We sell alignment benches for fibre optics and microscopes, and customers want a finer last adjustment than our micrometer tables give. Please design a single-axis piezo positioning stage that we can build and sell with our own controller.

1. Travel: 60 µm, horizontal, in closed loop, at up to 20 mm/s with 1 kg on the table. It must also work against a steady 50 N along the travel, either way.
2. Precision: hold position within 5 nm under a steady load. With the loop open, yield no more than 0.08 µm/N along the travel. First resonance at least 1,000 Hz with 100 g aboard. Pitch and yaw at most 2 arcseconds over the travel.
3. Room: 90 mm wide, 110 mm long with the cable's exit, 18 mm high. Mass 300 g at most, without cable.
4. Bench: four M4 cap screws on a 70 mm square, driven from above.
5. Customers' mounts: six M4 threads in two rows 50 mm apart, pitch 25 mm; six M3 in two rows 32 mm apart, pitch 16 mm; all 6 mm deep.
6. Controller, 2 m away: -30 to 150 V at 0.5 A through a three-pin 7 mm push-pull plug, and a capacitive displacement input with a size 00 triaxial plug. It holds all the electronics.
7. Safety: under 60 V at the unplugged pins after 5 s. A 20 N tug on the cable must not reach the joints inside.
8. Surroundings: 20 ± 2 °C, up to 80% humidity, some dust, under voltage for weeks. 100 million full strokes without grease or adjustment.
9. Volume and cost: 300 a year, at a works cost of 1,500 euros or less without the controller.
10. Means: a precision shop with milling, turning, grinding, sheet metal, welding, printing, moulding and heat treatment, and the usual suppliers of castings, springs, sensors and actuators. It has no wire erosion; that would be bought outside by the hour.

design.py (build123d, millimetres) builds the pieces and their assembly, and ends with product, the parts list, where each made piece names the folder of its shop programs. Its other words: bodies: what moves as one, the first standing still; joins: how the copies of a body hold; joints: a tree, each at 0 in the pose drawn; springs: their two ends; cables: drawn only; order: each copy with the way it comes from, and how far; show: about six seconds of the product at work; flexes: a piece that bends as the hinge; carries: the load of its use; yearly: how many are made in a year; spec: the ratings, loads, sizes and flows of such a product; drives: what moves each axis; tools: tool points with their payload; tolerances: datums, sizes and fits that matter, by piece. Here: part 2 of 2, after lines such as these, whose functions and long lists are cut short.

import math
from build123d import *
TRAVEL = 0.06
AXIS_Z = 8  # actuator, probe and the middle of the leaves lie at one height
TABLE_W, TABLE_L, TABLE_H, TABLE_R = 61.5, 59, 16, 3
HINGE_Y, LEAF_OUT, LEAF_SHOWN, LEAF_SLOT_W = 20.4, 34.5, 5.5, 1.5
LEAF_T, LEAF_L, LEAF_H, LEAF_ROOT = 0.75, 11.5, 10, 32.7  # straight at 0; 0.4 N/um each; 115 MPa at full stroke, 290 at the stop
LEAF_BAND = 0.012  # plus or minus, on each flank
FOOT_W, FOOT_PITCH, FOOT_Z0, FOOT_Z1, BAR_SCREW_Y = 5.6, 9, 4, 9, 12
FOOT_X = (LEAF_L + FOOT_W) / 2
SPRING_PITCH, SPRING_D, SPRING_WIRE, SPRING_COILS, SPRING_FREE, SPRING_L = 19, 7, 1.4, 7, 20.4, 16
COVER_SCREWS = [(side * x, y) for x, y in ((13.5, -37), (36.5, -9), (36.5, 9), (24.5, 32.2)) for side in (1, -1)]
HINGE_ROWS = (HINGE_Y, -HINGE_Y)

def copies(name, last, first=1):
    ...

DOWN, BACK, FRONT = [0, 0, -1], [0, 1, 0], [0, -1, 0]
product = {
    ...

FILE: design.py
    # M2 screws take threadlocker and 0.25 N m; those of the probe clamp 0.05 N m, which hold the probe with 75 N.
    # The hinges go onto the table first, and their feet then seat it in the frame. The feet's screws stay loose until the springs have drawn the
    # table onto the tip and the stack is at -12 V, so the leaves are straight at 0. Each grips with 120 N, and a full stroke asks 26 N of it.
    # The probe is clamped on a 0.05 feeler strip while the table is held against its overload stop.
    "order": [
        {"put": ["Frame-1"]},
        {"group": "table", "steps": [{"put": ["Table-1"]}, {"put": ["Contact pad-1"], "from": BACK, "travel": 65},
                                     {"put": copies("Flexure hinge", 2), "from": DOWN, "travel": 20},
                                     {"put": copies("Hinge screw", 16, 9), "from": DOWN, "travel": 15}]},
        {"put": ["@table"], "from": DOWN, "travel": 20},
        {"put": copies("Hinge screw", 8), "from": DOWN, "travel": 15},
        {"group": "actuator", "steps": [{"put": ["Actuator case-1", "Piezo stack-1", "Actuator head-1"]},
                                        {"put": ["Tip-1"], "from": FRONT, "travel": 5}, {"put": ["Actuator seat-1"], "from": BACK, "travel": 5}]},
        {"put": ["@actuator"], "from": DOWN, "travel": 20},
        {"put": ["Actuator screw-1"], "from": BACK, "travel": 15},
        *[step for k in (1, 2) for step in (
            {"group": f"spring {k}", "steps": [{"put": [f"Spring sleeve-{k}"]}, {"put": [f"Preload spring-{k}"], "from": BACK, "travel": 22}]},
            {"put": [f"@spring {k}"], "path": [[0, SPRING_L - SPRING_FREE, 0], [0, 0, -15]]})],
        {"put": copies("Preload screw", 2), "from": BACK, "travel": 25},
        {"put": ["Probe-1"], "from": DOWN, "travel": 15},
        {"put": ["Probe clamp-1"], "from": DOWN, "travel": 10},
        {"put": copies("Probe clamp screw", 2), "from": DOWN, "travel": 15},
        {"put": ["Earth lug-1"], "from": DOWN, "travel": 8},
        {"put": ["Earth washer-1"], "from": DOWN, "travel": 8},
        {"put": ["Earth screw-1"], "from": DOWN, "travel": 10},
        {"put": copies("Dowel", 2), "from": BACK, "travel": 5},
        {"put": ["Cable block-1"], "from": BACK, "travel": 5},
        {"put": copies("Block screw", 2), "from": BACK, "travel": 15},
        {"put": ["Cable bush-1"], "from": DOWN, "travel": 10},
        {"put": ["Cable clamp-1"], "from": DOWN, "travel": 8},
        {"put": copies("Cable clamp screw", 2), "from": DOWN, "travel": 10},
        {"put": ["Bottom cover-1"], "from": DOWN, "travel": 5},
        {"put": copies("Cover screw", len(COVER_SCREWS)), "from": DOWN, "travel": 8},
        {"put": ["Drive plug-1", "Sensor plug-1"], "from": FRONT, "travel": 10},
        {"put": ["Bleed resistor-1"], "from": BACK, "travel": 15},
        {"put": ["Drive plug nut-1"], "from": BACK, "travel": 10},
    ],
    "show": [*[step for k in (1, 2, 3) for step in ({"move": {"X": TRAVEL * k / 3}, "seconds": 0.4}, {"move": {"X": TRAVEL * k / 3}, "seconds": 0.4})],
             {"move": {"X": 0}, "seconds": 0.8}, *[{"move": {"X": x}, "seconds": 0.7, "steady": True} for x in (TRAVEL, 0, TRAVEL, 0)]],
    "tolerances": {"Flexure hinge": {"general": "ISO 2768-mK", "datums": [[-FOOT_X, 0, FOOT_Z1], [-FOOT_X - FOOT_W / 2, 0, AXIS_Z], [0, HINGE_Y + LEAF_T / 2, AXIS_Z]],
                                     "features": [{"at": [0, y + way * LEAF_T / 2, AXIS_Z], "place": LEAF_BAND, "ra": 0.8} for y in HINGE_ROWS for way in (1, -1)]}},
    "carries": [{"on": ["Table-1"], "newtons": 10}],
    "spec": {"grams": 300, "size": [None, None, TABLE_H], "volts": 150},
}
